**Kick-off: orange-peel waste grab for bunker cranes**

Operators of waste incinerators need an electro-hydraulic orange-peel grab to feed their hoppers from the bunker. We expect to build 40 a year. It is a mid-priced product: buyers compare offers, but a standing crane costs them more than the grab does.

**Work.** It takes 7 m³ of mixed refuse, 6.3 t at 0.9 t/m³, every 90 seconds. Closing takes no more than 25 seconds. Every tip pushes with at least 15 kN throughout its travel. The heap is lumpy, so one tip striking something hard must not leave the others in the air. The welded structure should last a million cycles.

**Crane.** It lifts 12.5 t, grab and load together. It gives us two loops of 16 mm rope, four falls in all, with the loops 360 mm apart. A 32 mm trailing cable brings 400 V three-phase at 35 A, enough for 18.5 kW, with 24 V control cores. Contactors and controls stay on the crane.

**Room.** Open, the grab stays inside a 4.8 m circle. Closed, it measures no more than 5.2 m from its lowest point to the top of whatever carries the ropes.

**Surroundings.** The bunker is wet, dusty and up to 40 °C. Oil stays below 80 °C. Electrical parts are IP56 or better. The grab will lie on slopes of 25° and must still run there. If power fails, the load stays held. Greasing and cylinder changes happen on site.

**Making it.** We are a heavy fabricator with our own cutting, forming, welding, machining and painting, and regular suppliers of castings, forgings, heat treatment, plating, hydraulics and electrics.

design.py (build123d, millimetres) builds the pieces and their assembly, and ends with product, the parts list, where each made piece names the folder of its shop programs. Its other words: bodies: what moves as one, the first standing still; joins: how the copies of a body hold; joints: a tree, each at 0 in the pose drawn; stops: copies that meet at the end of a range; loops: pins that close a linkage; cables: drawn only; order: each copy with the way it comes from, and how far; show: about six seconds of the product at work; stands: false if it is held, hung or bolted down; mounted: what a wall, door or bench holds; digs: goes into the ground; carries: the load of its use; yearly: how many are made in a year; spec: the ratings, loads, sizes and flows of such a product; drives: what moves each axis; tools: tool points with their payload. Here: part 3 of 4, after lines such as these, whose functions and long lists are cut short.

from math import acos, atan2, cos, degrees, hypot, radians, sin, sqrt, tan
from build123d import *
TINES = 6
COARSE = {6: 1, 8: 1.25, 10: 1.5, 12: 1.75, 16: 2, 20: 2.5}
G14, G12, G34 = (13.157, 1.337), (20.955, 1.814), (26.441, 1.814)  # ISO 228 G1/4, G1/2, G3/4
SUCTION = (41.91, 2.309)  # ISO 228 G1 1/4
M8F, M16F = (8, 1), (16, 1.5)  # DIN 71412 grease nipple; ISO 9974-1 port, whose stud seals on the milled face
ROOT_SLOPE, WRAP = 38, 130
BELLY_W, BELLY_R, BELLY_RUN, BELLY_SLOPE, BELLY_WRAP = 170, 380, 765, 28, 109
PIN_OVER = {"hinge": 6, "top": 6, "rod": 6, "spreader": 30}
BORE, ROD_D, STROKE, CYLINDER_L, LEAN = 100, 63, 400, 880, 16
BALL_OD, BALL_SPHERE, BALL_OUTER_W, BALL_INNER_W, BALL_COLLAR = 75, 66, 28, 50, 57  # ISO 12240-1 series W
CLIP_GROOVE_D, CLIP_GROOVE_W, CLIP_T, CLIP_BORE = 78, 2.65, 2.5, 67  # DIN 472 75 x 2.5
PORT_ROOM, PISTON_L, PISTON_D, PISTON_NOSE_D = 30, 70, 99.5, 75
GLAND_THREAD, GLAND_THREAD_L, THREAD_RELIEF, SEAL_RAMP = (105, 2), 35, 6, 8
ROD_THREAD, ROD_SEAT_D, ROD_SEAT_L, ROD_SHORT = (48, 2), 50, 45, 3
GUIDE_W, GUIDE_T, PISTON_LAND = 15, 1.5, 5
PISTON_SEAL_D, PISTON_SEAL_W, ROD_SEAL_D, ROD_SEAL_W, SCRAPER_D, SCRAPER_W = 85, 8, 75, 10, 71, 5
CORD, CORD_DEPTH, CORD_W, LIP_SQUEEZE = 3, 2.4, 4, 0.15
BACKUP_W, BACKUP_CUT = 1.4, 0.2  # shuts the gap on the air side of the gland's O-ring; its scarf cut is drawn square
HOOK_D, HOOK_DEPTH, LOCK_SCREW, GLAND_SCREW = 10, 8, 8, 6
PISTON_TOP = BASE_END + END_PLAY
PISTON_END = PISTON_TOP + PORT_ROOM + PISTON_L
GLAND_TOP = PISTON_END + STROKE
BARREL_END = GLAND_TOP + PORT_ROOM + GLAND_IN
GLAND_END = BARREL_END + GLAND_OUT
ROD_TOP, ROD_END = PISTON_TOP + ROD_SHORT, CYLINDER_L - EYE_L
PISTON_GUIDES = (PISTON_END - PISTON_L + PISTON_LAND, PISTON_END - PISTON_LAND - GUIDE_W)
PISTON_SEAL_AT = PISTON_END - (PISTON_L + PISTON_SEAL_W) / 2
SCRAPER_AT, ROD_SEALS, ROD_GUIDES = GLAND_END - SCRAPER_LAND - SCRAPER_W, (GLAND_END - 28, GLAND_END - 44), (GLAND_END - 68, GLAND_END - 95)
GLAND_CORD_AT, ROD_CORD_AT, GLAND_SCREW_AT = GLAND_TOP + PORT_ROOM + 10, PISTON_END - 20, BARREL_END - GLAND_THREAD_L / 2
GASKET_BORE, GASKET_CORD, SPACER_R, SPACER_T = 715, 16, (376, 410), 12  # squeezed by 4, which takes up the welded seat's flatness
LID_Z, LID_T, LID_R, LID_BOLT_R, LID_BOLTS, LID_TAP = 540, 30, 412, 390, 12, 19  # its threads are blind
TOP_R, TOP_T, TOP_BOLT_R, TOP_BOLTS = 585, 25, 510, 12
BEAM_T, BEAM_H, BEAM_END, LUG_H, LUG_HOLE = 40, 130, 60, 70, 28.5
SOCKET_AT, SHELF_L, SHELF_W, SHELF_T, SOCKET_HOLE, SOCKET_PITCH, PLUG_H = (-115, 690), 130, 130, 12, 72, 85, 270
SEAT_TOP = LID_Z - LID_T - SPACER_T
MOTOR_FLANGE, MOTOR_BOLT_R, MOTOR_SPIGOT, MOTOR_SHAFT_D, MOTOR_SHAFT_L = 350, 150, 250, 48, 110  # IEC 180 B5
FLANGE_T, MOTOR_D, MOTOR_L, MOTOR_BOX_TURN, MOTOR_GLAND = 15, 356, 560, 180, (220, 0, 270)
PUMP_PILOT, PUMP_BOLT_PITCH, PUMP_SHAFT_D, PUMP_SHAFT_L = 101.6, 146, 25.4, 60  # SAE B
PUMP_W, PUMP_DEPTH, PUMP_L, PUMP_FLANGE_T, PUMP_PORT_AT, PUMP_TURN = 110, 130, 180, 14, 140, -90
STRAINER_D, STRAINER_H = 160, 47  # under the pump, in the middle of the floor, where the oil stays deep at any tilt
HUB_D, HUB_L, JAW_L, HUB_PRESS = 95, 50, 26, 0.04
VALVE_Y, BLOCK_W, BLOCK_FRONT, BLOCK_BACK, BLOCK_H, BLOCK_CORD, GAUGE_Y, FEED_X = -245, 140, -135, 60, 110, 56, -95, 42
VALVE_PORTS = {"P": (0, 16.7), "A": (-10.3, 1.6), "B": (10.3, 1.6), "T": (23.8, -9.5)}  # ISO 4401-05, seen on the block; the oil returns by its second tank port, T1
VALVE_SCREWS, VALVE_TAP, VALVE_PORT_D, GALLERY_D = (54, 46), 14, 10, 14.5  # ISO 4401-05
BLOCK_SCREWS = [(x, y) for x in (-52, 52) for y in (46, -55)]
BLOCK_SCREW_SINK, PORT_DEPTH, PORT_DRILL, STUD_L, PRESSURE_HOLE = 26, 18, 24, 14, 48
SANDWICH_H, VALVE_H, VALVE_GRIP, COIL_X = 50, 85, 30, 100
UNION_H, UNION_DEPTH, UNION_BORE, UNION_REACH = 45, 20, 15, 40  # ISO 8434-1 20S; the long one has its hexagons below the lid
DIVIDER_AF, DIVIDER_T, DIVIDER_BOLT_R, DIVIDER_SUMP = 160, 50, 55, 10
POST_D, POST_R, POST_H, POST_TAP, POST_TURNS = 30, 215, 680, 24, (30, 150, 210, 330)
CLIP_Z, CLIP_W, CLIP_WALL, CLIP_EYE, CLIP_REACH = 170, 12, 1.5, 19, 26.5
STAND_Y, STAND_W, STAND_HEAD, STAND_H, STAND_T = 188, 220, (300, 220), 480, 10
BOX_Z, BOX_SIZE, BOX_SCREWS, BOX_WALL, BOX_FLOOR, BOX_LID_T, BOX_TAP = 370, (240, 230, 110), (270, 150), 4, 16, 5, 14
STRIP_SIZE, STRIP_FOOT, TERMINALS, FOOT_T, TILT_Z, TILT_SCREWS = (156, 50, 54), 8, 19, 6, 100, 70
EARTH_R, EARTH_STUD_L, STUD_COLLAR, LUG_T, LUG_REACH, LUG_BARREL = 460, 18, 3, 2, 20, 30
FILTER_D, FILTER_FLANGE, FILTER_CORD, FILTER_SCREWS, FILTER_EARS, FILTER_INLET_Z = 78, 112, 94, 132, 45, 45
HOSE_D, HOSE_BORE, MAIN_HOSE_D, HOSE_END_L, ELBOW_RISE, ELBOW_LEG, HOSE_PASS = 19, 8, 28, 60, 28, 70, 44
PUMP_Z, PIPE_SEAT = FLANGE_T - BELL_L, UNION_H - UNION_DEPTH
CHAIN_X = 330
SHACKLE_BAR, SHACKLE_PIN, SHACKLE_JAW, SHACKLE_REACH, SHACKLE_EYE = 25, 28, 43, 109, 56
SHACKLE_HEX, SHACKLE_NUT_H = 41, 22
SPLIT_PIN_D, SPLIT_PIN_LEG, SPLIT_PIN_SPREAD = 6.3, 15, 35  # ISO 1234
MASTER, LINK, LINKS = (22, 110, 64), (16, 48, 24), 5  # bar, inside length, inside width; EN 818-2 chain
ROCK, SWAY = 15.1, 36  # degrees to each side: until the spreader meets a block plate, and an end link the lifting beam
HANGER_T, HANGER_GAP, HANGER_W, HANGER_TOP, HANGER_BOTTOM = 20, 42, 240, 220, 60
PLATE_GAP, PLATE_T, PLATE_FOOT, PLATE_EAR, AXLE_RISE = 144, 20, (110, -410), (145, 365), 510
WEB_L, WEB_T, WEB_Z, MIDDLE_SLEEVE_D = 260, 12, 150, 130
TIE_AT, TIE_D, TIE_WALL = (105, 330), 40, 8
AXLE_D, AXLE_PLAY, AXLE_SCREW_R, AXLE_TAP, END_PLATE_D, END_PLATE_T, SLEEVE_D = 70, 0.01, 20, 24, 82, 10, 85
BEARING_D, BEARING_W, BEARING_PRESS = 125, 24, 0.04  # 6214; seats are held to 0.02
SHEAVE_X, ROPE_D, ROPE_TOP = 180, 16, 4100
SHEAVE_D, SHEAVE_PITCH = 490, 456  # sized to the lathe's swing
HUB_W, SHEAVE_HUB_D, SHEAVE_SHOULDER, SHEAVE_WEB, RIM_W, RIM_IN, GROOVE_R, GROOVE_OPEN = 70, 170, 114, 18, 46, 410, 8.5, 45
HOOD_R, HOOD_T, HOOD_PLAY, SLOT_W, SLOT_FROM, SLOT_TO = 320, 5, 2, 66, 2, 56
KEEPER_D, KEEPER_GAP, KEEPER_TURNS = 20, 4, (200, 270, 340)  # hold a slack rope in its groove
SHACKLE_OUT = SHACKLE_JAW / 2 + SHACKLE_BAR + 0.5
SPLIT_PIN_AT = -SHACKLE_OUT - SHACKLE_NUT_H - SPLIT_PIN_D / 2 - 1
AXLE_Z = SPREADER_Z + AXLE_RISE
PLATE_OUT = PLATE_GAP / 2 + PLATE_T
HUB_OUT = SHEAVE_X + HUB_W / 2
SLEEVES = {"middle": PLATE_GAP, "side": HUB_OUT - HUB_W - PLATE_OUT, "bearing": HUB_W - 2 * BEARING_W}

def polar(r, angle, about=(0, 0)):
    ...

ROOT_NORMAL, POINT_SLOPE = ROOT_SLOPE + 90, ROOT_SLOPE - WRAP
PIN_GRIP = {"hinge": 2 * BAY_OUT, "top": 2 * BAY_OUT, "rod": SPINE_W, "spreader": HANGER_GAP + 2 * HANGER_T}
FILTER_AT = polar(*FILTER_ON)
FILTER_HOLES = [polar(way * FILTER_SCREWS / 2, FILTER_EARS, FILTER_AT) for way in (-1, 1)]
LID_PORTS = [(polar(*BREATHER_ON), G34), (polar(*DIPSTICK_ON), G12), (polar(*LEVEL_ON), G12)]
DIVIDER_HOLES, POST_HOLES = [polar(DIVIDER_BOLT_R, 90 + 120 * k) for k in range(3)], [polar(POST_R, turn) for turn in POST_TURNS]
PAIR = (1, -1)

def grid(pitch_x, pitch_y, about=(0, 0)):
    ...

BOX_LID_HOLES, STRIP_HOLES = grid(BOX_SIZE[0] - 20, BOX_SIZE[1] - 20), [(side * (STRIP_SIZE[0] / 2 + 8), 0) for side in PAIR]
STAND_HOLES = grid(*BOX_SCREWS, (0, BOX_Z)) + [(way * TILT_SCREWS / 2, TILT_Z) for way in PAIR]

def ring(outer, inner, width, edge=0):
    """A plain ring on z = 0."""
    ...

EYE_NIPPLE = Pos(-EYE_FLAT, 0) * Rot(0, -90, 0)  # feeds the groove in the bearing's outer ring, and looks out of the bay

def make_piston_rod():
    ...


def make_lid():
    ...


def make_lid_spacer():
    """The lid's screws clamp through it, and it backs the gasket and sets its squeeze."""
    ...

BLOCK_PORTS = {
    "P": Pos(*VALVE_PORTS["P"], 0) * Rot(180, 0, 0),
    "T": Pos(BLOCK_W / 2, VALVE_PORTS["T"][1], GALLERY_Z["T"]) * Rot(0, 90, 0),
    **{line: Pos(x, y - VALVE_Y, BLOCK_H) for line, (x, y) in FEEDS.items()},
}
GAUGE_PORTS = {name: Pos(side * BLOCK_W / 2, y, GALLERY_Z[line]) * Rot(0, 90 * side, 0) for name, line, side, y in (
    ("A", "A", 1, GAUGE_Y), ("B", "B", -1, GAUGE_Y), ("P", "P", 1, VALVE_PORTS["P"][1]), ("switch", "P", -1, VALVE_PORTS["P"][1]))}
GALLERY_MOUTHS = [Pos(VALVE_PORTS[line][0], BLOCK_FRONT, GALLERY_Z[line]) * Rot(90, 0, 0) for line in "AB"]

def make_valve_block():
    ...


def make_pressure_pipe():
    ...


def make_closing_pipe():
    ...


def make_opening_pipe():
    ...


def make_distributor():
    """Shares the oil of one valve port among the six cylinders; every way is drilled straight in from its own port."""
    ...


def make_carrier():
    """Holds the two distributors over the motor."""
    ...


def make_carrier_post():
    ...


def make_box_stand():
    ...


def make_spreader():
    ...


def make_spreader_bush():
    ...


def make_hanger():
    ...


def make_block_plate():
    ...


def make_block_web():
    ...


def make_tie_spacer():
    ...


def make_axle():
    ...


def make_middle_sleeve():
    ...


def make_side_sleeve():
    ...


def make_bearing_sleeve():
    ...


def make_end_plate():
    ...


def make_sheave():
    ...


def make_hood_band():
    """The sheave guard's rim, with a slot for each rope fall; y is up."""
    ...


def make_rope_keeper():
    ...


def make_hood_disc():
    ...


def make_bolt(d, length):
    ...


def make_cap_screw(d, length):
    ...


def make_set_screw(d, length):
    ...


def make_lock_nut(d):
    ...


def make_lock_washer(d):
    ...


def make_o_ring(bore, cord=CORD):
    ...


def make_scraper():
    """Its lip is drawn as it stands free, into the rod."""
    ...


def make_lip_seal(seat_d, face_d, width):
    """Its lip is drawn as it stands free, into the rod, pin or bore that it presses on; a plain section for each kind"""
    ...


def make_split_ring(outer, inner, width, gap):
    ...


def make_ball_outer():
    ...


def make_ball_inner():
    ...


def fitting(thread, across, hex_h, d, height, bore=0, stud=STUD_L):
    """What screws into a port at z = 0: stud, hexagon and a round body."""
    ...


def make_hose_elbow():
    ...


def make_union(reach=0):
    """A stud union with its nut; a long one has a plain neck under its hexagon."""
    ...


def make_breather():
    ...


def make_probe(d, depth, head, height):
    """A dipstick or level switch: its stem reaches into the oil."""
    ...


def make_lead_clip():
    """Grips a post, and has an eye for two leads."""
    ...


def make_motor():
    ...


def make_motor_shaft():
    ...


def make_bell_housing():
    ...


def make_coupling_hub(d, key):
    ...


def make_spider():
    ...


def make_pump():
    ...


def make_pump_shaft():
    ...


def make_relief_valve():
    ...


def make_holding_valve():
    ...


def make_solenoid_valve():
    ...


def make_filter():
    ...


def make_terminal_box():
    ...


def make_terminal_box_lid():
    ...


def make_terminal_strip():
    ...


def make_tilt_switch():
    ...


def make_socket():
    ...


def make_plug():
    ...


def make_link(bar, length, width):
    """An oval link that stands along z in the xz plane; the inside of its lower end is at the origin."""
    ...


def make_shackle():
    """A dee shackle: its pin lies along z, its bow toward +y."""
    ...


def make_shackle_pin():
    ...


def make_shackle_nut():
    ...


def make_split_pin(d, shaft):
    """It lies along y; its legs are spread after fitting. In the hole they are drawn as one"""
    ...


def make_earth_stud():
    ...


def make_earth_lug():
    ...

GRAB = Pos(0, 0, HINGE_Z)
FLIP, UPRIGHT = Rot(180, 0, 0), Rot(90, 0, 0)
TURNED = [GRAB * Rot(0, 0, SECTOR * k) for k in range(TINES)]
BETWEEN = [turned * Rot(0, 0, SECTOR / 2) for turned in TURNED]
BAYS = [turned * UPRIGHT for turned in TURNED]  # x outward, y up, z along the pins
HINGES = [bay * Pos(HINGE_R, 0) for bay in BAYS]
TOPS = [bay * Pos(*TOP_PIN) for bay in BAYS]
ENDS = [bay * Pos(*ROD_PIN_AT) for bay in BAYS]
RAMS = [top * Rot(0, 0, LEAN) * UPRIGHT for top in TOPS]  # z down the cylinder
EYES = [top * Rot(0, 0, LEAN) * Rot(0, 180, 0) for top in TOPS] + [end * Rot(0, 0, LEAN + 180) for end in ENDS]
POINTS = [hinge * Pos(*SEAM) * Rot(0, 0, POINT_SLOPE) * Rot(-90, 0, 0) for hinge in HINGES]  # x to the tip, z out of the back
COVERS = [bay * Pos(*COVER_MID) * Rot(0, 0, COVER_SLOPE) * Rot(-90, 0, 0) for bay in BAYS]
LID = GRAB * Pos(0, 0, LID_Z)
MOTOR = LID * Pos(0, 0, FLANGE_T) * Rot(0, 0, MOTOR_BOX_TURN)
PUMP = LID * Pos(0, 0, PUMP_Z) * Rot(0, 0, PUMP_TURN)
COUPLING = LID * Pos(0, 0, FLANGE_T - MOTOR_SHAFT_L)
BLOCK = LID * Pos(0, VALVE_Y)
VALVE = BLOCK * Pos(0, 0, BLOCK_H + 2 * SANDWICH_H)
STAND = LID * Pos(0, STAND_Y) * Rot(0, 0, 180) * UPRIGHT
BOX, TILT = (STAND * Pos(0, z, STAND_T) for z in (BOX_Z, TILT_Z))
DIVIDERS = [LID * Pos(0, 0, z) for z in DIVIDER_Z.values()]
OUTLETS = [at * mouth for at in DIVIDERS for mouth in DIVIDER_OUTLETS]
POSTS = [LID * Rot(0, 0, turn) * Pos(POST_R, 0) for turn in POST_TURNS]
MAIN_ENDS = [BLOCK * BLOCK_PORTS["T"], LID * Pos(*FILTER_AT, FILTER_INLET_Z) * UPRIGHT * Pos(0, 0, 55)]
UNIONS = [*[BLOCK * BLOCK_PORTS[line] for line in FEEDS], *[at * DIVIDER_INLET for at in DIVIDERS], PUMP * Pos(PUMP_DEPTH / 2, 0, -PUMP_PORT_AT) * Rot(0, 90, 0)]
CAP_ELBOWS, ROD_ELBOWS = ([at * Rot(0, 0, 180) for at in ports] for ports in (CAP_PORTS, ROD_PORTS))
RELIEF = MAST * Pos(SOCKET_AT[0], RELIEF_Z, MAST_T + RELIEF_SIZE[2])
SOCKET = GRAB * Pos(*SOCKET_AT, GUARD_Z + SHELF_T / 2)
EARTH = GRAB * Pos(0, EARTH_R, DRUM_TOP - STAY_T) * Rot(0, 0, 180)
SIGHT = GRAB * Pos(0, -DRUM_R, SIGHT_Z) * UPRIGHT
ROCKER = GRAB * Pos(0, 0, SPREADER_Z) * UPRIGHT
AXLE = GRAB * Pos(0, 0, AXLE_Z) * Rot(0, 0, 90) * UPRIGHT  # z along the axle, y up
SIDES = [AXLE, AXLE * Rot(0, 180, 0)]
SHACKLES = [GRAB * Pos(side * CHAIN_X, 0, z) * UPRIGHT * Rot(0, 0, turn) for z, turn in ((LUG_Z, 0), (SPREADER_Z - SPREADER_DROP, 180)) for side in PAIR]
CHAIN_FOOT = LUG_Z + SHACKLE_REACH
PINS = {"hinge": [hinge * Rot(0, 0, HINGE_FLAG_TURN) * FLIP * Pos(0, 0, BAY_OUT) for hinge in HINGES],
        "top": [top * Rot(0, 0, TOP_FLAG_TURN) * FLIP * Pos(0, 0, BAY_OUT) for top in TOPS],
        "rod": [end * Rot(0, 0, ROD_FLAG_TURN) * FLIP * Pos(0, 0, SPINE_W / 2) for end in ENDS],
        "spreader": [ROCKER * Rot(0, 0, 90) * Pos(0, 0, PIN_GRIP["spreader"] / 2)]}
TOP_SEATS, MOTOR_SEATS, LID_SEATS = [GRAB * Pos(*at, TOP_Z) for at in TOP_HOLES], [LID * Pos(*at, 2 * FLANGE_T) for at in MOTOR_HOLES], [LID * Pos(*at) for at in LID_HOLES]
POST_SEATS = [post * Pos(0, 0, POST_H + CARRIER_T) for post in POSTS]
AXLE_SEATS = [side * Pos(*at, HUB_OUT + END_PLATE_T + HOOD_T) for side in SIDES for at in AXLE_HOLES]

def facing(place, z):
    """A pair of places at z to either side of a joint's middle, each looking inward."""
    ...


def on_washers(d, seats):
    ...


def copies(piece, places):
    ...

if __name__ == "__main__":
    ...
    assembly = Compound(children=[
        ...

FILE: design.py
        *copies(make_piston_rod(), RAMS),  # Piston rod
        *copies(make_set_screw(GLAND_SCREW, 6), [ram * Pos(GLAND_THREAD[0] / 2 + 6, 0, GLAND_SCREW_AT) * Rot(0, 90, 0) for ram in RAMS]),  # Gland lock screw
        *copies(make_set_screw(LOCK_SCREW, 12), [ram * Pos(ROD_THREAD[0] / 2 + 12, 0, PISTON_TOP + PORT_ROOM / 2) * Rot(0, 90, 0) for ram in RAMS]),  # Piston lock screw
        *copies(make_split_ring(BORE, BORE - 2 * GUIDE_T, GUIDE_W, 3), [ram * Pos(0, 0, z) for ram in RAMS for z in PISTON_GUIDES]),  # Piston guide ring
        *copies(make_lip_seal(PISTON_SEAL_D, BORE, PISTON_SEAL_W), [ram * Pos(0, 0, PISTON_SEAL_AT) for ram in RAMS]),  # Piston seal
        *copies(make_o_ring(44), [ram * Pos(0, 0, ROD_CORD_AT) for ram in RAMS]),  # Piston O-ring
        *copies(make_split_ring(ROD_D + 2 * GUIDE_T, ROD_D, GUIDE_W, 3), [ram * Pos(0, 0, z) for ram in RAMS for z in ROD_GUIDES]),  # Rod guide ring
        *copies(make_lip_seal(ROD_SEAL_D, ROD_D, ROD_SEAL_W), [ram * Pos(0, 0, z) for ram in RAMS for z in ROD_SEALS]),  # Rod seal
        *copies(make_scraper(), [ram * Pos(0, 0, SCRAPER_AT) for ram in RAMS]),  # Scraper
        *copies(make_o_ring(94), [ram * Pos(0, 0, GLAND_CORD_AT) for ram in RAMS]),  # Gland O-ring
        *copies(make_split_ring(BORE, BORE - 2 * CORD_DEPTH, BACKUP_W, BACKUP_CUT), [ram * Pos(0, 0, GLAND_CORD_AT + CORD_W / 2) for ram in RAMS]),  # Gland back-up ring
        *copies(make_ball_outer(), EYES),  # Eye bearing outer
        *copies(make_ball_inner(), EYES),  # Eye bearing inner
        *copies(make_split_ring(CLIP_GROOVE_D, CLIP_BORE, CLIP_T, 12), [at for eye in EYES for at in facing(eye, BALL_OUTER_W / 2 + CLIP_T)]),  # Circlip
        *copies(fitting(M8F, 11, 4, 6.5, 12, stud=6), [eye * EYE_NIPPLE for eye in EYES]),  # Eye nipple
        *copies(make_hose_elbow(), CAP_ELBOWS + ROD_ELBOWS),  # Hose elbow

        LID * make_lid(),  # Lid-1
        GRAB * Pos(0, 0, SEAT_TOP + SPACER_T / 2) * make_o_ring(GASKET_BORE, GASKET_CORD),  # Lid gasket-1
        GRAB * Pos(0, 0, SEAT_TOP) * make_lid_spacer(),  # Lid spacer-1
        *copies(make_lock_washer(12), LID_SEATS),  # Lid washer
        *copies(make_cap_screw(12, 60), on_washers(12, LID_SEATS)),  # Lid screw
        MOTOR * make_motor(),  # Motor-1
        LID * Pos(0, 0, FLANGE_T) * make_motor_shaft(),  # Motor shaft-1
        *copies(make_lock_washer(16), MOTOR_SEATS),  # Motor washer
        *copies(make_bolt(16, 50), on_washers(16, MOTOR_SEATS)),  # Motor bolt
        LID * Rot(0, 0, PUMP_TURN) * make_bell_housing(),  # Bell housing-1
        COUPLING * make_coupling_hub(MOTOR_SHAFT_D, 14),  # Motor hub-1
        COUPLING * Pos(0, 0, -JAW_L) * make_spider(),  # Coupling spider-1
        COUPLING * Pos(0, 0, -JAW_L) * Rot(0, 0, 60) * FLIP * make_coupling_hub(PUMP_SHAFT_D, 8),  # Pump hub-1
        PUMP * make_pump(),  # Pump-1
        PUMP * Rot(0, 0, 60 - PUMP_TURN) * make_pump_shaft(),  # Pump shaft-1
        *copies(make_cap_screw(12, 30), [PUMP * Pos(0, side * PUMP_BOLT_PITCH / 2, -PUMP_FLANGE_T) * FLIP for side in PAIR]),  # Pump screw
        PUMP * Pos(0, 0, -PUMP_L) * FLIP * fitting(SUCTION, 50, 12, STRAINER_D, STRAINER_H),  # Suction strainer-1
        BLOCK * Pos(*VALVE_PORTS["P"], CORD_DEPTH / 2) * make_o_ring(BLOCK_CORD),  # Block O-ring-1
        BLOCK * make_valve_block(),  # Valve block-1
        *copies(make_cap_screw(10, 100), [BLOCK * Pos(*at, BLOCK_H - BLOCK_SCREW_SINK) for at in BLOCK_SCREWS]),  # Block screw
        BLOCK * Pos(0, 0, BLOCK_H) * make_relief_valve(),  # Relief valve-1
        BLOCK * Pos(0, 0, BLOCK_H + SANDWICH_H) * make_holding_valve(),  # Holding valve-1
        VALVE * make_solenoid_valve(),  # Solenoid valve-1
        *copies(make_cap_screw(6, 140), [VALVE * Pos(*at, VALVE_GRIP) for at in grid(*VALVE_SCREWS)]),  # Valve screw
        *copies(fitting(M16F, 19, 7, 14, 15, stud=12), [BLOCK * GAUGE_PORTS[line] for line in "ABP"]),  # Test point
        *copies(fitting(M16F, 19, 5, 14, 7, stud=12), [BLOCK * mouth for mouth in GALLERY_MOUTHS]),  # Gallery plug
        BLOCK * GAUGE_PORTS["switch"] * fitting(M16F, 27, 12, 26, 70, stud=12),  # Pressure switch-1
        *copies(fitting(G34, 32, 14, 32, HOSE_END_L, 15), MAIN_ENDS),  # Main hose end
        *copies(make_union(), UNIONS),  # Union
        BLOCK * BLOCK_PORTS["P"] * make_union(UNION_REACH),  # Long union-1
        LID * make_pressure_pipe(),  # Pressure pipe-1
        LID * make_closing_pipe(),  # Closing pipe-1
        LID * make_opening_pipe(),  # Opening pipe-1
        *copies(make_carrier_post(), POSTS),  # Carrier post
        *copies(make_lead_clip(), [post * Pos(0, 0, CLIP_Z) for post in POSTS]),  # Lead clip
        LID * Pos(0, 0, POST_H) * make_carrier(),  # Carrier-1
        *copies(make_lock_washer(12), POST_SEATS),  # Carrier washer
        *copies(make_bolt(12, 40), on_washers(12, POST_SEATS)),  # Carrier bolt
        *copies(make_distributor(), DIVIDERS),  # Distributor
        *copies(make_bolt(10, 140), [DIVIDERS[0] * Pos(*at, DIVIDER_T / 2) for at in DIVIDER_HOLES]),  # Distributor bolt
        *copies(make_lock_nut(10), [DIVIDERS[1] * Pos(*at, -DIVIDER_T / 2) * FLIP for at in DIVIDER_HOLES]),  # Distributor nut
        *copies(fitting(G12, 27, 12, 24, HOSE_END_L, HOSE_BORE), OUTLETS),  # Hose end
        LID * Pos(*FILTER_AT, CORD_DEPTH / 2) * make_o_ring(FILTER_CORD),  # Filter O-ring-1
        LID * Pos(*FILTER_AT) * make_filter(),  # Return filter-1
        *copies(make_cap_screw(8, 25), [LID * Pos(*at, 10) for at in FILTER_HOLES]),  # Filter screw

        LID * Pos(*LID_PORTS[0][0]) * make_breather(),  # Breather-1
        LID * Pos(*LID_PORTS[1][0]) * make_probe(6, 220, 34, 40),  # Dipstick-1
        LID * Pos(*LID_PORTS[2][0]) * make_probe(16, 300, 26, 55),  # Level switch-1
        STAND * make_box_stand(),  # Box stand-1
        BOX * make_terminal_box(),  # Terminal box-1
        BOX * Pos(0, 0, BOX_FLOOR) * make_terminal_strip(),  # Terminal strip-1
        BOX * Pos(0, 0, BOX_SIZE[2] - BOX_LID_T) * make_terminal_box_lid(),  # Terminal box lid-1
        *copies(make_cap_screw(6, 16), [BOX * Pos(*at, BOX_FLOOR + STRIP_FOOT) for at in STRIP_HOLES] + [BOX * Pos(*at, BOX_SIZE[2]) for at in BOX_LID_HOLES]),  # Box screw
        TILT * make_tilt_switch(),  # Tilt switch-1
        EARTH * make_earth_stud(),  # Earth stud-1
        EARTH * Pos(0, 0, STUD_COLLAR) * make_earth_lug(),  # Earth lug-1
        EARTH * Pos(0, 0, STUD_COLLAR + LUG_T) * make_lock_nut(8),  # Earth nut-1
        SOCKET * make_socket(),  # Socket-1
        SOCKET * make_plug(),  # Plug-1
        *copies(make_cap_screw(6, 16), [STAND * Pos(*at, STAND_T + FOOT_T) for at in STAND_HOLES] + [SOCKET * Pos(*at, 8) for at in grid(SOCKET_PITCH, SOCKET_PITCH)]),  # Small screw

        *copies(make_shackle(), SHACKLES),  # Shackle
        *copies(make_shackle_pin(), SHACKLES),  # Shackle pin
        *copies(make_shackle_nut(), SHACKLES),  # Shackle nut
        *copies(make_split_pin(SPLIT_PIN_D, SHACKLE_PIN), [at * Pos(0, 0, SPLIT_PIN_AT) for at in SHACKLES]),  # Split pin
        *copies(make_link(*MASTER), [GRAB * Pos(side * CHAIN_X, 0, CHAIN_FOOT + rise) for rise in (0, MASTER[1] + LINKS * LINK[1]) for side in PAIR]),  # Master link
        *copies(make_link(*LINK), [GRAB * Pos(side * CHAIN_X, 0, CHAIN_FOOT + MASTER[1] + k * LINK[1]) * Rot(0, 0, 90 * (k + 1)) for side in PAIR for k in range(LINKS)]),  # Chain link
        ROCKER * Pos(0, 0, -BEAM_T / 2) * make_spreader(),  # Spreader-1
        ROCKER * Pos(0, 0, -BEAM_T / 2) * make_spreader_bush(),  # Spreader bush-1
        *copies(make_hanger(), [ROCKER * Pos(0, 0, z) for z in (-HANGER_GAP / 2 - HANGER_T, HANGER_GAP / 2)]),  # Hanger
        *copies(make_block_plate(), [side * Pos(0, 0, PLATE_GAP / 2) for side in SIDES]),  # Block plate
        GRAB * Pos(0, 0, AXLE_Z + WEB_Z) * make_block_web(),  # Block web-1
        *copies(make_tie_spacer(), [side * Pos(*TIE_AT, -PLATE_GAP / 2) for side in SIDES]),  # Tie spacer
        *copies(make_bolt(20, 220), [side * Pos(*TIE_AT, PLATE_OUT) for side in SIDES]),  # Tie bolt
        *copies(make_lock_nut(20), [side * Pos(*TIE_AT, -PLATE_OUT) * FLIP for side in SIDES]),  # Tie nut
        AXLE * make_axle(),  # Axle-1
        AXLE * Pos(0, 0, -PLATE_GAP / 2) * make_middle_sleeve(),  # Middle sleeve-1
        *copies(make_side_sleeve(), [side * Pos(0, 0, PLATE_OUT) for side in SIDES]),  # Side sleeve
        *copies(make_bearing_sleeve(), [side * Pos(0, 0, SHEAVE_X - SLEEVES["bearing"] / 2) for side in SIDES]),  # Bearing sleeve
        *copies(make_sheave(), [side * Pos(0, 0, SHEAVE_X) for side in SIDES]),  # Sheave
        *copies(ring(BEARING_D, 97.6, BEARING_W), [at for side in SIDES for at in facing(side * Pos(0, 0, SHEAVE_X), HUB_W / 2)]),  # Sheave bearing outer
        *copies(ring(97.5, AXLE_D, BEARING_W), [at for side in SIDES for at in facing(side * Pos(0, 0, SHEAVE_X), HUB_W / 2)]),  # Sheave bearing inner
        *copies(make_end_plate(), [side * Pos(0, 0, HUB_OUT) for side in SIDES]),  # End plate
        *copies(make_hood_band(), [side * Pos(0, 0, PLATE_OUT + HOOD_PLAY) for side in SIDES]),  # Hood band
        *copies(make_hood_disc(), [side * Pos(0, 0, HUB_OUT + END_PLATE_T) for side in SIDES]),  # Hood disc
        *copies(make_rope_keeper(), [side * Pos(*polar((SHEAVE_D + KEEPER_D) / 2 + KEEPER_GAP, turn), PLATE_OUT + HOOD_PLAY) for side in SIDES for turn in KEEPER_TURNS]),  # Rope keeper
        *copies(make_lock_washer(12), AXLE_SEATS),  # Axle washer
        *copies(make_bolt(12, 35), on_washers(12, AXLE_SEATS)),  # Axle bolt
    ])


# ---------------------------------------------------------------- product
YELLOW, ZINC, BLACK, BLUE, RED, OLIVE = "#f2cf08 paint", "zinc steel", "black paint", "#46607a paint", "#a8401c paint", "#8a8560 paint"
S355, S235, WEAR, PIN_STEEL, RACE = "structural steel S355", "mild steel S235", "wear steel 450 HB", "alloy steel 42CrMo4", "bearing steel 100Cr6"
ALL, BAR, RELIEF_BAR = range(TINES), 180, 220
X, Y, Z = (1, 0, 0), (0, 1, 0), (0, 0, 1)


def spot(place, *at):
    return list((place * Pos(*at or (0, 0, 0))).position)


def way(place, direction, length=1):
    return [round(length * v, 12) + 0 for v in (Rot(*place.orientation) * Pos(direction)).position]


def some(name, count, k=0, first=0):
    """The k-th set of count copies of a piece, after the first ones."""
    return [f"{name}-{first + k * count + i + 1}" for i in range(count)]


def one(name, k=0):
    return f"{name}-{k + 1}"


def sets(k, **counts):
    return [copy for name, count in counts.items() for copy in some(name.replace("_", " "), count, k)]


def made(material, finish, *names, **more):
    return {name: {"folder": name.lower().replace(" ", "_"), "material": material, "finish": finish, **more} for name in names}


def thread(male, size, z0, z1, place=Pos(0, 0, 0)):
    return {"male": male, "d": size[0], "pitch": size[1], "from": spot(place, 0, 0, z0), "to": spot(place, 0, 0, z1)}


def bought(name, grams, finish=ZINC, material="steel", **more):
    return {"bought": name, "grams": grams, "finish": finish, "material": material, **more}


def screwed(name, grams, size, stud=STUD_L, **more):
    return bought(name, grams, threads=[thread(True, size, 0, -stud)], **more)


def seal(name, grams, material="TPU"):
    return bought(name, grams, "#27508c plastic", material)


def guide_tape(name):
    return bought(name, 20, "#7a5a30 plastic", "PTFE", flexible=True)


MOTOR_NAME = "three-phase motor IEC 180M B5, 400 V 18.5 kW 1470 rpm, IP56, with thermistors"
PUMP_NAME = "variable axial piston pump 40 cm3/rev, 250 bar, SAE B, rear suction, pressure cut-off set to 180 bar"
COUPLING_NAME, EYE_BEARING, SHEAVE_BEARING = "jaw coupling size 42, 265 N m", "spherical plain bearing 50 x 75 x 50", "ball bearing 6214-2RS"
CONNECTOR, SHACKLE = "crane plug and socket 400 V 63 A, 3P+PE with 12 pilot contacts, locking ring and cable clamp, IP67", "bolt-type dee shackle 8.5 t"
JUNCTION = "terminal box with gasket and cable glands, IP66"
PUMP_SIDE = Pos(0, 0, -PUMP_PORT_AT) * Rot(0, 90, 0)

pieces = {
    **made(S355, YELLOW, "Drum", "Floor", "Lid seat", "Cheek", "Stop bar", "Top boss", "Boss brace", "Stay", "Head flange", "Sight boss", "Top plate", "Lifting beam", "Cross rib",
           "Tine shell", "Spine side", "Spine flange", "Gusset", "Lever rib", "Rod boss", "Hinge boss", "Hinge flag", "Pin flag", "Lid",
           "Cable mast", "Spreader", "Hanger", "Block plate", "Block web"),
    **made(S235, YELLOW, "Guard arm", "Arm cap", "Guard ring", "Socket shelf", "Cover", "Carrier post", "Carrier", "Box stand", "Tie spacer", "Middle sleeve", "Hood band", "Hood disc", "Rope keeper"),
    **made(WEAR, "#5c564e steel", "Tine point", "Tooth"),
    **made(PIN_STEEL, "blackened steel", "Hinge pin", "Top pin", "Rod pin", "Spreader pin", "Axle"),
    **made("case-hardening steel 16MnCr5", "steel", "Hinge bush"),
    **made("phosphor bronze", "bronze", "Thrust washer", "Spreader bush"),
    **made(S355, BLACK, "Cylinder base", "Cylinder eye", "Port boss"),
    **made(S355, BLACK, "Barrel", threads=[thread(False, GLAND_THREAD, BARREL_END, BARREL_END - GLAND_THREAD_L)]),
    **made("steel C45", "blackened steel", "Gland", threads=[thread(True, GLAND_THREAD, BARREL_END - GLAND_THREAD_L + THREAD_RELIEF, BARREL_END - THREAD_RELIEF)]),
    **made("steel C45", "steel", "Piston", threads=[thread(False, ROD_THREAD, PISTON_TOP, PISTON_END - ROD_SEAT_L)]),
    **made("steel C45", "chrome", "Piston rod", threads=[thread(True, ROD_THREAD, ROD_TOP, PISTON_END - ROD_SEAT_L - 4)]),
    **made("steel C45", "blackened steel", "Valve block"),
    **made(S355, ZINC, "Distributor"),
    **made(S235, ZINC, "Pressure pipe", "Closing pipe", "Opening pipe", "Side sleeve", "Bearing sleeve", "End plate", "Lid spacer"),
    **made("ductile iron", "dark grey paint", "Sheave"),
    **{f"{name} washer": bought(f"wedge-lock washer pair DIN 25201-4 M{d}", grams) for d, grams, names in
       ((16, 7, ("Top", "Hinge flag", "Motor")), (12, 3, ("Pin flag", "Lid", "Axle", "Carrier"))) for name in names},
    "Gland lock screw": {"bought": "ISO4026 M6x6"}, "Earth nut": {"bought": "ISO7040 M8"}, "Block O-ring": {"bought": "ORING 56x3", "material": "rubber NBR"},
    "Top bolt": {"bought": "ISO4017 M16x45"}, "Cover screw": {"bought": "ISO7380 M8x20"},
    "Hinge flag bolt": {"bought": "ISO4017 M16x30"}, "Pin flag bolt": {"bought": "ISO4017 M12x25"}, "Piston lock screw": {"bought": "ISO4026 M8x12"},
    "Lid screw": {"bought": "ISO4762 M12x60"}, "Motor bolt": {"bought": "ISO4017 M16x50"}, "Pump screw": {"bought": "ISO4762 M12x30"},
    "Block screw": {"bought": "ISO4762 M10x100"}, "Valve screw": {"bought": "ISO4762 M6x140"}, "Clamp screw": {"bought": "ISO4762 M10x90"},
    "Carrier bolt": {"bought": "ISO4017 M12x40"}, "Distributor bolt": {"bought": "ISO4017 M10x140"}, "Distributor nut": {"bought": "ISO7040 M10"},
    "Filter O-ring": {"bought": "ORING 94x3", "material": "rubber NBR"}, "Lid gasket": {"bought": "ORING 715x16", "material": "rubber NBR"},
    "Filter screw": {"bought": "ISO4762 M8x25"}, "Small screw": {"bought": "ISO4762 M6x16"}, "Box screw": {"bought": "ISO4762 M6x16"},
    "Tie bolt": {"bought": "ISO4017 M20x220"}, "Tie nut": {"bought": "ISO7040 M20"}, "Axle bolt": {"bought": "ISO4017 M12x35"},
    "Piston O-ring": {"bought": "ORING 44x3", "material": "rubber NBR 90 Shore"}, "Gland O-ring": {"bought": "ORING 94x3", "material": "rubber NBR"},
    "Dirt seal": seal("pin dirt seal 70 x 85 x 7", 15),
    "Piston seal": seal("piston seal 100 x 85 x 8", 22),
    "Rod seal": seal("rod seal 63 x 75 x 10", 15),
    "Scraper": seal("rod scraper 63 x 71 x 5, ISO 6195 type A", 6),
    "Piston guide ring": guide_tape("split guide ring 100 x 97 x 15"),
    "Rod guide ring": guide_tape("split guide ring 63 x 66 x 15"),
    "Gland back-up ring": bought("scarf-cut back-up ring ISO 3601-4, 95.2 x 100 x 1.4", 2, "white plastic", "PTFE", flexible=True),
    "Eye bearing outer": bought(EYE_BEARING, 250, "blackened steel", RACE), "Eye bearing inner": bought(EYE_BEARING, 370, "blackened steel", RACE),
    "Circlip": bought("circlip DIN 472 75 x 2.5", 20, "blackened steel", "spring steel", flexible=True),
    "Grease nipple": screwed("grease nipple DIN 71412 G1/4", 15, G14, 8),
    "Eye nipple": screwed("grease nipple DIN 71412 M8 x 1", 6, M8F, 6),
    "Sight glass": screwed("oil sight glass G3/4", 40, G34, finish="chrome", material="aluminium"),
    "Drain plug": screwed("magnetic hexagon socket pipe plug DIN 906 R3/4", 50, G34),
    # Each hose end with a stud is an adapter and a swivel nut, drawn as one
    "Hose end": screwed("crimped hose end DN10, G1/2", 170, G12),
    "Hose elbow": screwed("crimped hose end DN10, adjustable elbow G1/2", 300, G12),
    "Main hose end": screwed("crimped hose end DN19 for return hose EN 854 2TE, G3/4", 300, G34),
    "Union": screwed("cutting-ring union 20S, G3/4", 260, G34),
    "Long union": screwed("cutting-ring union 20S, G3/4, with a 40 mm neck", 440, G34),
    "Test point": screwed("gauge coupling M16 x 2 with cap, stud ISO 9974-2 M16 x 1.5 with face seal", 50, M16F, 12),
    "Gallery plug": screwed("port plug ISO 9974-4 M16 x 1.5 with face seal", 30, M16F, 12),
    "Pressure switch": screwed("pressure switch 24 V 1 A, 50 to 250 bar, IP67, ISO 9974-2 stud with face seal", 200, M16F, 12),
    "Suction strainer": screwed("flat suction strainer 250 um, 160 across, G1 1/4", 600, SUCTION),
    "Breather": screwed("tilt-proof filler breather on a 260 mm riser, G3/4", 700, G34),
    "Dipstick": screwed("dipstick G1/2", 150, G12),
    "Level switch": screwed("oil level and temperature switch 24 V 1 A, G1/2, IP67", 300, G12, finish="brass", material="brass"),
    "Motor": bought(MOTOR_NAME, 156000, BLUE, "cast iron"), "Motor shaft": bought(MOTOR_NAME, 9000, "steel"),
    "Bell housing": bought("bell housing 350 x 204 for SAE B, with gaskets", 6000, "aluminium", "aluminium",
                           threads=[thread(False, (12, COARSE[12]), PUMP_Z, PUMP_Z + 16, Pos(0, side * PUMP_BOLT_PITCH / 2)) for side in PAIR]),
    "Motor hub": bought(COUPLING_NAME, 2300, "blackened steel"), "Pump hub": bought(COUPLING_NAME, 2800, "blackened steel"),
    "Coupling spider": bought(COUPLING_NAME, 90, "red plastic", "TPU"),
    "Pump": bought(PUMP_NAME, 17400, BLACK, "cast iron", threads=[thread(False, G34, PUMP_DEPTH / 2, PUMP_DEPTH / 2 - PORT_DEPTH, PUMP_SIDE), thread(False, SUCTION, -PUMP_L, PORT_DEPTH - PUMP_L)]),
    "Pump shaft": bought(PUMP_NAME, 600, "steel"),
    "Relief valve": bought("sandwich twin relief valve NG10, A and B to T, set to 220 bar", 3000, BLUE, "cast iron"),
    "Holding valve": bought("sandwich twin pilot-operated check valve NG10, pilot ratio 7, with a one-way throttle in B", 3300, BLUE, "cast iron"),
    "Solenoid valve": bought("4/3 solenoid valve NG10, open centre, T and T1 linked, coils 24 V 40 W, IP66", 5900, BLUE, "cast iron"),
    "Return filter": bought("tank-top return filter 10 um, 100 l/min", 1800, "aluminium", "aluminium", threads=[thread(False, G34, 55, 55 - PORT_DEPTH, Pos(0, 0, FILTER_INLET_Z) * UPRIGHT)]),
    "Cable clamp": bought("cable clamp half DIN 3015-2, 32 mm, ribbed", 45, "#a8401c plastic", "PA6"), "Clamp cover": bought("cover plate for a DIN 3015-2 clamp", 150),
    "Lead clip": bought("cable clip for a 30 mm post, 19 mm eye", 5, "black plastic", "PA6", flexible=True),
    "Earth stud": bought("earthing weld stud M8 with collar", 11, "steel", threads=[thread(True, (8, COARSE[8]), STUD_COLLAR, EARTH_STUD_L)]),
    "Earth lug": bought("angled ring terminal 10 mm2, M8", 12, "tin", "copper"),
    "Terminal box": bought(JUNCTION, 3200, "grey paint", "aluminium", threads=[thread(False, (6, COARSE[6]), top, top - depth, Pos(*at)) for places, top, depth in
                                                                                  ((BOX_LID_HOLES, BOX_SIZE[2] - BOX_LID_T, BOX_TAP), (STRIP_HOLES, BOX_FLOOR, BOX_FLOOR - FOOT_T)) for at in places]),
    "Terminal box lid": bought(JUNCTION, 750, "grey paint", "aluminium"),
    "Terminal strip": bought("rail terminal blocks 400 V 63 A: 3 power, 4 earth, 12 control", 520, "grey plastic", "PA6 V0"),
    "Tilt switch": bought("tilt switch 24 V 1 A, 30 degrees, IP67", 200, "black plastic", "PA6"),
    "Socket": bought(CONNECTOR, 1300, RED, "aluminium"), "Plug": bought(CONNECTOR, 1500, RED, "aluminium"),
    "Shackle": bought(SHACKLE, 1750, OLIVE), "Split pin": bought("split pin ISO 1234 6.3 x 50", 15, set=True),
    "Spreader pin washer": bought("clevis pin washer ISO 8738 50", 90), "Spreader split pin": bought("split pin ISO 1234 10 x 71", 50, set=True),
    "Shackle nut": bought(SHACKLE, 150, OLIVE, threads=[thread(False, (SHACKLE_PIN, 3), -SHACKLE_OUT, -SHACKLE_OUT - SHACKLE_NUT_H)]),
    "Shackle pin": bought(SHACKLE, 820, OLIVE, threads=[thread(True, (SHACKLE_PIN, 3), 5 - SHACKLE_OUT, SPLIT_PIN_AT - 1.5 * SPLIT_PIN_D)]),
    "Master link": bought("grade 80 chain sling 16 mm, 8 t", 1080, RED), "Chain link": bought("grade 80 chain sling 16 mm, 8 t", 270, RED),
    "Sheave bearing outer": bought(SHEAVE_BEARING, 620, "steel", RACE), "Sheave bearing inner": bought(SHEAVE_BEARING, 480, "steel", RACE),
}


def eye_set(j):
    return sets(j, Cylinder_eye=1, Eye_bearing_outer=1, Circlip=2, Eye_nipple=1)


def chain_links(k):
    return [one("Master link", k), *some("Chain link", LINKS, k), one("Master link", 2 + k)]


def pin_set(kind, k):
    """Pin, flag, washer, bolt and, if it has one, the grease nipple of one joint."""
    if kind == "hinge":
        return [one("Hinge pin", k), one("Hinge flag", k), one("Hinge flag washer", k), one("Hinge flag bolt", k), one("Grease nipple", k)]
    j = ["top", "rod", "spreader"].index(kind) * TINES + k
    return [one(f"{kind.title()} pin", k), one("Pin flag", j), one("Pin flag washer", j), one("Pin flag bolt", j)] + [one("Grease nipple", TINES)] * (kind == "spreader")


POWER_UNIT = dict(Lid=1, Lid_gasket=1, Lid_spacer=1, Lid_washer=LID_BOLTS, Lid_screw=LID_BOLTS, Motor=1, Motor_washer=4, Motor_bolt=4,
                  Gallery_plug=2, Earth_stud=1, Earth_lug=1, Earth_nut=1, Bell_housing=1, Pump=1, Pump_screw=2, Suction_strainer=1, Valve_block=1,
                  Block_screw=4, Relief_valve=1, Holding_valve=1, Solenoid_valve=1, Valve_screw=4, Test_point=3, Pressure_switch=1, Main_hose_end=2, Union=len(UNIONS), Long_union=1,
                  Pressure_pipe=1, Closing_pipe=1, Opening_pipe=1, Carrier_post=4, Lead_clip=4, Carrier=1, Carrier_washer=4, Carrier_bolt=4,
                  Distributor=2, Distributor_bolt=3, Distributor_nut=3, Hose_end=2 * TINES, Return_filter=1, Filter_screw=2,
                  Breather=1, Dipstick=1, Level_switch=1, Box_stand=1, Terminal_box=1, Terminal_box_lid=1, Terminal_strip=1, Box_screw=6, Tilt_switch=1, Socket=1, Plug=1, Small_screw=10)
bodies = {
    "block": ["Axle-1"],
    **{f"sheave {k + 1}": sets(k, Sheave=1, Sheave_bearing_outer=2) for k in range(2)},
    "spreader": ["Spreader-1", "Spreader bush-1"],
    **{f"chain {k + 1}": [*chain_links(k), *[copy for j in (k, 2 + k) for copy in sets(j, Shackle=1, Shackle_pin=1, Shackle_nut=1, Split_pin=1)]] for k in range(2)},
    "grab": [*sets(0, Drum=1, Floor=1, Lid_seat=1, Head_flange=1, Sight_boss=1, Sight_glass=1, Drain_plug=1, Guard_ring=1, Socket_shelf=1, Top_plate=1, Lifting_beam=1,
                   Cable_mast=1, Cable_clamp=2, Clamp_cover=1, Clamp_screw=2, Cross_rib=4, Top_washer=TOP_BOLTS, Top_bolt=TOP_BOLTS, **POWER_UNIT), "Block O-ring-1", "Filter O-ring-1",
             *[copy for k in ALL for copy in sets(k, Cheek=2, Stop_bar=1, Top_boss=2, Boss_brace=1, Stay=1, Guard_arm=1, Arm_cap=1, Cover=1, Cover_screw=4, Eye_bearing_inner=1) + pin_set("hinge", k) + pin_set("top", k)]],
    "rotor": sets(0, Motor_shaft=1, Motor_hub=1, Coupling_spider=1, Pump_hub=1, Pump_shaft=1),
}
joints = [
    *[{"name": f"sheave {k + 1}", "type": "hinge", "on": "block", "moves": f"sheave {k + 1}", "at": spot(side, 0, 0, SHEAVE_X), "axis": X} for k, side in enumerate(SIDES)],
    {"name": "rock", "type": "hinge", "on": "block", "moves": "spreader", "at": spot(ROCKER), "axis": Y, "range": [-ROCK, ROCK], "holds_by": "load"},
    {"name": "sway", "type": "hinge", "on": "spreader", "moves": "chain 1", "at": spot(SHACKLES[2]), "axis": Y, "range": [-SWAY, SWAY], "holds_by": "load"},
    {"name": "second chain", "type": "hinge", "on": "spreader", "moves": "chain 2", "at": spot(SHACKLES[3]), "axis": Y},
    {"name": "lug", "type": "hinge", "on": "chain 1", "moves": "grab", "at": spot(SHACKLES[0]), "axis": Y},
    {"name": "pump", "type": "hinge", "on": "grab", "moves": "rotor", "at": spot(MOTOR), "axis": Z},
]
# 56 l/min fill the six cylinders (18.8 l) in 20 s. Each pushes 125 kN at 160 bar, where the pump asks 111 N m of the motor, and 141 kN at the
# pump's cut-off of 180: on a lever of 226 to 331 that is 18 to 27 kN at the tip, through 75 degrees.
PUSH, PEAK_PUSH = 125000, 141000
drives = [{"joint": "pump", "by": ["Motor-1", "Motor shaft-1"], "rated": 120, "peak": 300, "speed": 8820}]
stops = [{"joint": "rock", "at": -side * ROCK, "between": ["Spreader-1", one("Block plate", k)]} for k, side in enumerate(PAIR)]
loops = [{"between": ["chain 2", "grab"], "at": spot(SHACKLES[1]), "axis": Y}]
for k in ALL:
    n, axis = k + 1, way(BAYS[k], Z, -1)
    bodies[f"tine {n}"] = [*sets(k, Tine_shell=1, Tine_point=1, Tooth=1, Spine_side=2, Spine_flange=1, Gusset=2, Lever_rib=2, Rod_boss=2, Hinge_boss=1, Hinge_bush=2, Dirt_seal=2, Thrust_washer=2),
                           *pin_set("rod", k), one("Eye bearing inner", TINES + k)]
    bodies[f"barrel {n}"] = [*sets(k, Barrel=1, Cylinder_base=1, Gland=1, Gland_lock_screw=1, Rod_guide_ring=2, Rod_seal=2, Scraper=1, Hose_elbow=1, Port_boss=1),
                             one("Gland O-ring", k), one("Gland back-up ring", k), one("Port boss", TINES + k), one("Hose elbow", TINES + k), *eye_set(k)]
    bodies[f"rod {n}"] = [*sets(k, Piston_rod=1, Piston=1, Piston_lock_screw=1, Piston_guide_ring=2, Piston_seal=1), one("Piston O-ring", k), *eye_set(TINES + k)]
    joints += [{"name": f"tine {n}", "type": "hinge", "on": "grab", "moves": f"tine {n}", "at": spot(HINGES[k]), "axis": axis},
               {"name": f"cylinder {n}", "type": "hinge", "on": "grab", "moves": f"barrel {n}", "at": spot(TOPS[k]), "axis": axis},
               {"name": f"stroke {n}", "type": "slide", "on": f"barrel {n}", "moves": f"rod {n}", "at": spot(RAMS[k], 0, 0, GLAND_TOP), "axis": way(RAMS[k], Z), "range": [0, STROKE]}]
    loops.append({"between": [f"rod {n}", f"tine {n}"], "at": spot(ENDS[k]), "axis": axis})
    drives.append({"joint": f"stroke {n}", "by": [one("Barrel", k), one("Piston", k)], "rated": PUSH, "peak": PEAK_PUSH, "speed": 20, "brake": True})
    stops += [{"joint": f"stroke {n}", "at": 0, "between": [one("Lever rib", 2 * k), one("Stop bar", k)]}, {"joint": f"stroke {n}", "at": STROKE, "between": [one("Piston", k), one("Gland", k)]}]


def weld(first, *others):
    """MAG welds, with full penetration at tank, shell, tooth, barrel, cylinder eyes, boss braces and lifting beam; beads, and bevels that the welder grinds, aren't drawn"""
    return [[first, other, "weld"] for other in others]


# Screws that have no lock washer or lock nut go in with threadlocker, which is not listed
joins = [
    *weld("Drum-1", "Floor-1", "Lid seat-1", "Sight boss-1"), *weld("Socket shelf-1", "Guard arm-2"), *weld("Cable mast-1", "Guard arm-2", "Socket shelf-1"), *weld("Stay-2", "Earth stud-1"),
    *weld("Top plate-1", "Lifting beam-1", *some("Cross rib", 4)), *weld("Lifting beam-1", *some("Cross rib", 4)),
    *weld("Block web-1", *some("Block plate", 2)), *weld("Lid-1", "Box stand-1", *some("Carrier post", 4)),
    *weld(*pin_set("spreader", 0)[:2]), ["Spreader-1", "Spreader bush-1", "press"],
    *[[union, name, "crimp"] for name, ends in (("Closing pipe-1", ("Union-1", "Union-3")), ("Opening pipe-1", ("Union-2", "Union-4")), ("Pressure pipe-1", ("Union-5", "Long union-1")))
      for union in ends],  # a cutting ring bites the pipe as the union's nut is tightened
    *[[one("Lead clip", k), one("Carrier post", k), "clamp"] for k in range(4)],
    ["Motor shaft-1", "Motor hub-1", "press"], ["Pump shaft-1", "Pump hub-1", "press"],
]
for k in range(2):
    joins += weld(one("Hanger", k), *some("Block plate", 2)) + weld(one("Hood disc", k), one("Hood band", k), *some("Rope keeper", len(KEEPER_TURNS), k))
    joins += [[one("Sheave", k), outer, "press"] for outer in some("Sheave bearing outer", 2, k)]
    chain = [one("Shackle", k), *chain_links(k), one("Shackle", 2 + k)]
    joins += [[a, b, "linked"] for a, b in zip(chain, chain[1:])]
for k in ALL:
    shell, point, boss, sides = one("Tine shell", k), one("Tine point", k), one("Hinge boss", k), some("Spine side", 2, k)
    for j in (2 * k, 2 * k + 1):
        joins += weld(one("Cheek", j), "Drum-1", "Floor-1", "Head flange-1", one("Top boss", j), one("Stop bar", k))
        joins += weld(one("Boss brace", k), one("Cheek", j), one("Top boss", j))
        joins += weld(one("Spine side", j), boss, shell, point, one("Spine flange", k)) + weld(one("Lever rib", j), boss, shell, one("Rod boss", j))
        joins += weld(one("Gusset", j), point, one("Spine side", j)) + [[boss, one("Hinge bush", j), "press"], [boss, one("Dirt seal", j), "press"], [boss, one("Thrust washer", j), "glue"]]
    joins += weld(one("Boss brace", k), "Head flange-1")
    joins += weld(one("Stay", k), "Drum-1", one("Cheek", 2 * k), one("Cheek", (2 * k + 3) % (2 * TINES))) + weld(one("Guard arm", k), "Head flange-1", "Guard ring-1", one("Arm cap", k))
    joins += weld(point, shell) + weld(one("Tooth", k), point, one("Spine flange", k), *sides) + weld(boss, shell, one("Spine flange", k))
    joins += weld(one("Barrel", k), one("Cylinder base", k), one("Port boss", k), one("Port boss", TINES + k))
    joins += weld(one("Cylinder eye", k), one("Cylinder base", k)) + weld(one("Cylinder eye", TINES + k), one("Piston rod", k))
    joins += [[one("Cylinder eye", j), one("Eye bearing outer", j), "press"] for j in (k, TINES + k)]
    joins += [[one(seat, k), one(cord, k), "press"] for seat, cord in (("Gland", "Gland O-ring"), ("Piston rod", "Piston O-ring"))]  # stretched into their grooves
    joins += [pair for kind in ("hinge", "top", "rod") for pair in weld(*pin_set(kind, k)[:2])]


def put(names, place=None, direction=Z, travel=50, **more):
    step = {"put": [names] if isinstance(names, str) else names, **more}
    return {**step, "from": way(place, direction), "travel": travel} if place is not None else step


def group(name, steps, *how):
    """Built aside, then put in as one."""
    return [{"group": name, "steps": steps}, put("@" + name, *how)]


def back(direction):
    return tuple(-v for v in direction)


def slant(angle):
    return (*polar(1, angle), 0)


DOWN = back(Z)
INWARD = (DOWN, Z)  # the ways that the two of a facing pair come from


def pin_steps(kind, k):
    shaft, plate, washer, bolt, *nipple = pin_set(kind, k)
    at = PINS[kind][k]
    return [*group(f"{kind} pin {k + 1}", [put(shaft), put(plate, at, Z, 20), *[put(copy, at, Z, 30) for copy in nipple]], at, Z, PIN_GRIP[kind] + PIN_OVER[kind] + 10), put(washer, at, Z, 10), put(bolt, at, Z, 35)]


def eye_steps(j):
    clips = some("Circlip", 2, j)
    return [put(clips[0], EYES[j], DOWN, 12), put(sets(j, Eye_bearing_outer=1, Eye_bearing_inner=1), EYES[j], Z, 50), put(clips[1], EYES[j], Z, 12), put(one("Eye nipple", j), EYES[j], back(X), 15)]


def cylinder_steps(k):
    ram = RAMS[k]
    gland = [put(one("Gland", k)), *[put(copy, ram, Z, 105) for copy in reversed(sets(k, Scraper=1, Rod_seal=2, Rod_guide_ring=2))],
             put(one("Gland back-up ring", k), ram, DOWN, 50), put(one("Gland O-ring", k), ram, DOWN, 50)]
    piston = [put(one("Piston", k)), *[put(copy, ram, Z, 75) for copy in (one("Piston guide ring", 2 * k), one("Piston seal", k), one("Piston guide ring", 2 * k + 1))]]
    barrel = [put(one("Barrel", k)), put(one("Cylinder base", k), ram, DOWN, 20), put(one("Cylinder eye", k), ram, DOWN, 20),
              put([one("Port boss", k), one("Port boss", TINES + k)], ram, back(X), 20), *eye_steps(k)]
    return [put(one("Piston rod", k)), put(one("Cylinder eye", TINES + k), ram, Z, 20), *eye_steps(TINES + k),
            *group(f"gland {k + 1}", gland, ram, DOWN, GLAND_END - ROD_TOP + 10), put(one("Piston O-ring", k), ram, DOWN, 90),
            *group(f"piston {k + 1}", piston, ram, DOWN, 110), put(one("Piston lock screw", k), ram, X, 25),
            *group(f"barrel {k + 1}", barrel, ram, DOWN, BARREL_END - PISTON_TOP + 10), put(one("Gland lock screw", k), ram, X, 15),
            put([one("Hose elbow", k), one("Hose elbow", TINES + k)], ram, back(X), 25)]


def fitted_plate(plate, j, place, *bosses):
    return [put(one(plate, j)), put([one(boss, j) for boss in bosses], place, back(INWARD[j % 2]), 30)]


def tine_steps(k):
    at, point, pair = HINGES[k], POINTS[k], list(enumerate(INWARD, 2 * k))
    steps = [put(one("Hinge boss", k)), *[put(one("Spine side", j), at, side, 50) for j, side in pair], put(one("Spine flange", k), at, slant(BELLY_SLOPE - BELLY_WRAP / 2 - 90), 900),
             put(one("Tine shell", k), at, slant(ROOT_NORMAL - WRAP / 2), 900), put(one("Tine point", k), point, Z, 50), put(one("Tooth", k), point, X, 160),
             *[put(one("Gusset", j), at, side, 350) for j, side in pair]]
    for j, side in pair:
        steps += group(f"lever {j + 1}", fitted_plate("Lever rib", j, at, "Rod boss"), at, slant(ROOT_NORMAL), 150)
    for j, side in pair:
        steps += [put(one("Hinge bush", j), at, side, 80), put(one("Dirt seal", j), at, side, 20), put(one("Thrust washer", j), at, side, 20)]
    return steps + group(f"cylinder {k + 1}", cylinder_steps(k), RAMS[k], DOWN, 200) + pin_steps("rod", k)


def sling_steps(k):
    """A shackle is hooked through each end link."""
    steps = [put(link, in_place="threaded") for link in chain_links(k)]
    for j, up in ((k, 1), (2 + k, -1)):
        crown = spot(SHACKLES[j], 0, SHACKLE_REACH - SHACKLE_JAW / 2, 0)
        steps.append(put(one("Shackle", j), turn={"at": crown, "axis": X, "angle": 90}, path=[[0, 0, up * (SHACKLE_JAW - MASTER[0] - 1)], [0, -up * 150, 0]]))
    return group(f"sling {k + 1}", steps, GRAB, Z, 110)


def shackle_steps(pair):
    at = SHACKLES[2 * pair]
    return [put(some(name, 2, pair), at, *how) for name, *how in (("Shackle pin", Z, 150), ("Shackle nut", DOWN, 50), ("Split pin", Y, 50))]


head = [put("Guard ring-1"), *[step for k in ALL for step in (put(one("Guard arm", k), BETWEEN[k], back(X), 60), put(one("Arm cap", k), BETWEEN[k], X, 20))],
        put("Socket shelf-1", GRAB, back(X), 20), put("Cable mast-1", GRAB, Z, 80), put("Head flange-1", GRAB, Z, 30)]
distributors = [put("Carrier-1"), put("Distributor-1", LID, Z, 20), put("Distributor-2", LID, DOWN, 20), put(some("Distributor bolt", 3), LID, Z, 150),
                put(some("Distributor nut", 3), LID, DOWN, 30), put(["Union-3", "Union-4"], LID, back(Y), 20)]
power_unit = [
    put("Lid-1"), put(["Box stand-1", *some("Carrier post", 4)], LID, Z, 20), put("Bell housing-1", LID, Z, 220),
    *group("pump", [put(["Pump-1", "Pump shaft-1"]), put("Pump hub-1", LID, Z, 60), put("Coupling spider-1", LID, Z, 35)], LID, DOWN, 110),
    put(some("Pump screw", 2), LID, DOWN, 40), put("Suction strainer-1", LID, DOWN, 25), put("Union-5", LID, back(Y), 25), put("Pressure pipe-1", LID, back(Y), 30),
    *group("motor", [put(["Motor-1", "Motor shaft-1"]), put("Motor hub-1", LID, DOWN, 60)], LID, Z, 500),
    *[put(one("Motor washer", k), LID, slant(45 + 90 * k), 80) for k in range(4)],
    *[put(one("Motor bolt", k), path=[[0, 0, 52], [*polar(80, 45 + 90 * k), 0]]) for k in range(4)],
    *group("valves", [put("Valve block-1"), put("Block O-ring-1", LID, DOWN, 10), put("Relief valve-1", LID, Z, 20), put("Holding valve-1", LID, Z, 20),
                      put("Solenoid valve-1", LID, Z, 20), put(some("Valve screw", 4), LID, Z, 200),
                      put(some("Gallery plug", 2), LID, back(Y), 20), put(["Test point-1", "Test point-3", "Main hose end-1"], LID, X, 20),
                      put(["Test point-2", "Pressure switch-1"], LID, back(X), 20), put(some("Union", 2), LID, Z, 20), put("Long union-1", LID, DOWN, 20)], LID, Z, 700),
    put(some("Block screw", 4), LID, Z, 130), put("Opening pipe-1", LID, Z, 600), put("Closing pipe-1", LID, Z, 650),
    *group("filter", [put("Return filter-1"), put("Filter O-ring-1", LID, DOWN, 310), put("Main hose end-2", LID, back(Y), 20)], LID, Z, 320), put(some("Filter screw", 2), LID, Z, 100),
    put(["Breather-1", "Dipstick-1", "Level switch-1"], LID, Z, 310), put(some("Lead clip", 4), LID, Z, POST_H),
    {"group": "distributors", "steps": distributors}, put("@distributors", path=[[0, UNION_DEPTH + 10, 0], [0, 0, 150]]),
    put(some("Carrier washer", 4), LID, Z, 10), put(some("Carrier bolt", 4), LID, Z, 50),
    put(["Terminal box-1", "Tilt switch-1"], LID, Y, 30), put(some("Small screw", 6), LID, Y, 130),
    put("Terminal strip-1", LID, Y, 110), put(some("Box screw", 2), LID, Y, 110), put("Terminal box lid-1", LID, Y, 20), put(some("Box screw", 4, first=2), LID, Y, 25),
]
block = [put("Block plate-1"), put(["Middle sleeve-1", "Block web-1", *some("Tie spacer", 2), *some("Hanger", 2)], AXLE, DOWN, 30),
         put("Block plate-2", AXLE, DOWN, 30),
         *[step for k, side in enumerate(SIDES) for step in (put(one("Tie bolt", k), side, Z, 230), put(one("Tie nut", k), side, DOWN, 50))], put("Axle-1", AXLE, Z, 320)]
for k, side in enumerate(SIDES):
    wheel = [put(one("Sheave", k)), put(sets(2 * k, Sheave_bearing_outer=1, Sheave_bearing_inner=1), side, DOWN, 35), put(one("Bearing sleeve", k), side, Z, 60),
             put(sets(2 * k + 1, Sheave_bearing_outer=1, Sheave_bearing_inner=1), side, Z, 35)]
    block += [put(one("Side sleeve", k), side, Z, 130), *group(f"sheave {k + 1}", wheel, side, Z, 80), put(one("End plate", k), side, Z, 20),
              *group(f"hood {k + 1}", [put(one("Hood disc", k)), put([one("Hood band", k), *some("Rope keeper", len(KEEPER_TURNS), k)], side, DOWN, 20)], side, Z, 150),
              put(some("Axle washer", 3, k), side, Z, 10), put(some("Axle bolt", 3, k), side, Z, 45)]
block += [*group("spreader", [put("Spreader-1"), put("Spreader bush-1", ROCKER, Z, 50)], GRAB, DOWN, 160), *pin_steps("spreader", 0),
          put("Spreader pin washer-1", PINS["spreader"][0], DOWN, 40), put("Spreader split pin-1", PINS["spreader"][0], Y, 80)]

order = [
    put("Floor-1"), put("Drum-1", GRAB, Z, 30), put("Lid seat-1", GRAB, Z, 340), put("Sight boss-1", SIGHT, Z, 20),
    *[step for j in range(2 * TINES) for step in group(f"cheek {j + 1}", fitted_plate("Cheek", j, BAYS[j // 2], "Top boss"), BAYS[j // 2], X, 200)],
    put(some("Boss brace", TINES), GRAB, Z, 120),
    *[put(one("Stay", k), BETWEEN[k], X, 100) for k in ALL], *[put(one("Stop bar", k), BAYS[k], X, 300) for k in ALL], put("Earth stud-1", GRAB, Z, 30),
    *group("head", head, GRAB, Z, 100),
    put("Sight glass-1", SIGHT, Z, 25), put("Drain plug-1", GRAB, DOWN, 25), put(["Lid spacer-1", "Lid gasket-1"], GRAB, Z, 820),
    *group("power unit", power_unit, GRAB, Z, 1150), put(some("Lid washer", LID_BOLTS), LID, Z, 800), put(some("Lid screw", LID_BOLTS), LID, Z, 800),
    put("Earth lug-1", GRAB, Z, 30), put("Earth nut-1", GRAB, Z, 30),
    *[put([one("Hose end", k), one("Hose end", TINES + k)], TURNED[k], X, 25) for k in ALL],
    *[step for k in ALL for step in (*group(f"tine {k + 1}", tine_steps(k), BAYS[k], X, 500), *pin_steps("hinge", k), *pin_steps("top", k),
                                     put(one("Cover", k), COVERS[k], Z, 60), put(some("Cover screw", 4, k), COVERS[k], Z, 30))],
    put("Socket-1", GRAB, Z, 100), put(some("Small screw", 4, first=6), GRAB, Z, 90), put("Plug-1", GRAB, Z, 70),
    put("Cable clamp-1", RELIEF, Z, 20), put("Cable clamp-2", RELIEF, Z, 20), put("Clamp cover-1", RELIEF, Z, 20), put(some("Clamp screw", 2), RELIEF, Z, 100),
    *group("top", [put("Top plate-1"), put("Lifting beam-1", GRAB, Z, 20), put(some("Cross rib", 4), GRAB, Z, 150)], GRAB, Z, 30),
    put(some("Top washer", TOP_BOLTS), GRAB, Z, 20), put(some("Top bolt", TOP_BOLTS), GRAB, Z, 50),
    *sling_steps(0), *sling_steps(1), *shackle_steps(0), *group("block", block, GRAB, Z, 120), *shackle_steps(1),
]


def via(body, place, at, heading):
    return [body, spot(place, *at), way(place, Vector(heading).normalized())]


def cable(d, finish, *through):
    return {"d": d, "finish": finish, "through": list(through)}


def clipped(lift, *turns):
    """Points of a lead that is laid round the motor through the clips on the posts at these angles, and bows out between them."""
    sense = 90 if turns[0] > 90 else -90
    return [via("grab", LID, (*polar(POST_R + CLIP_REACH + 25 * (turn % 360 not in POST_TURNS), turn), CLIP_Z + lift), slant(turn + sense)) for turn in turns]
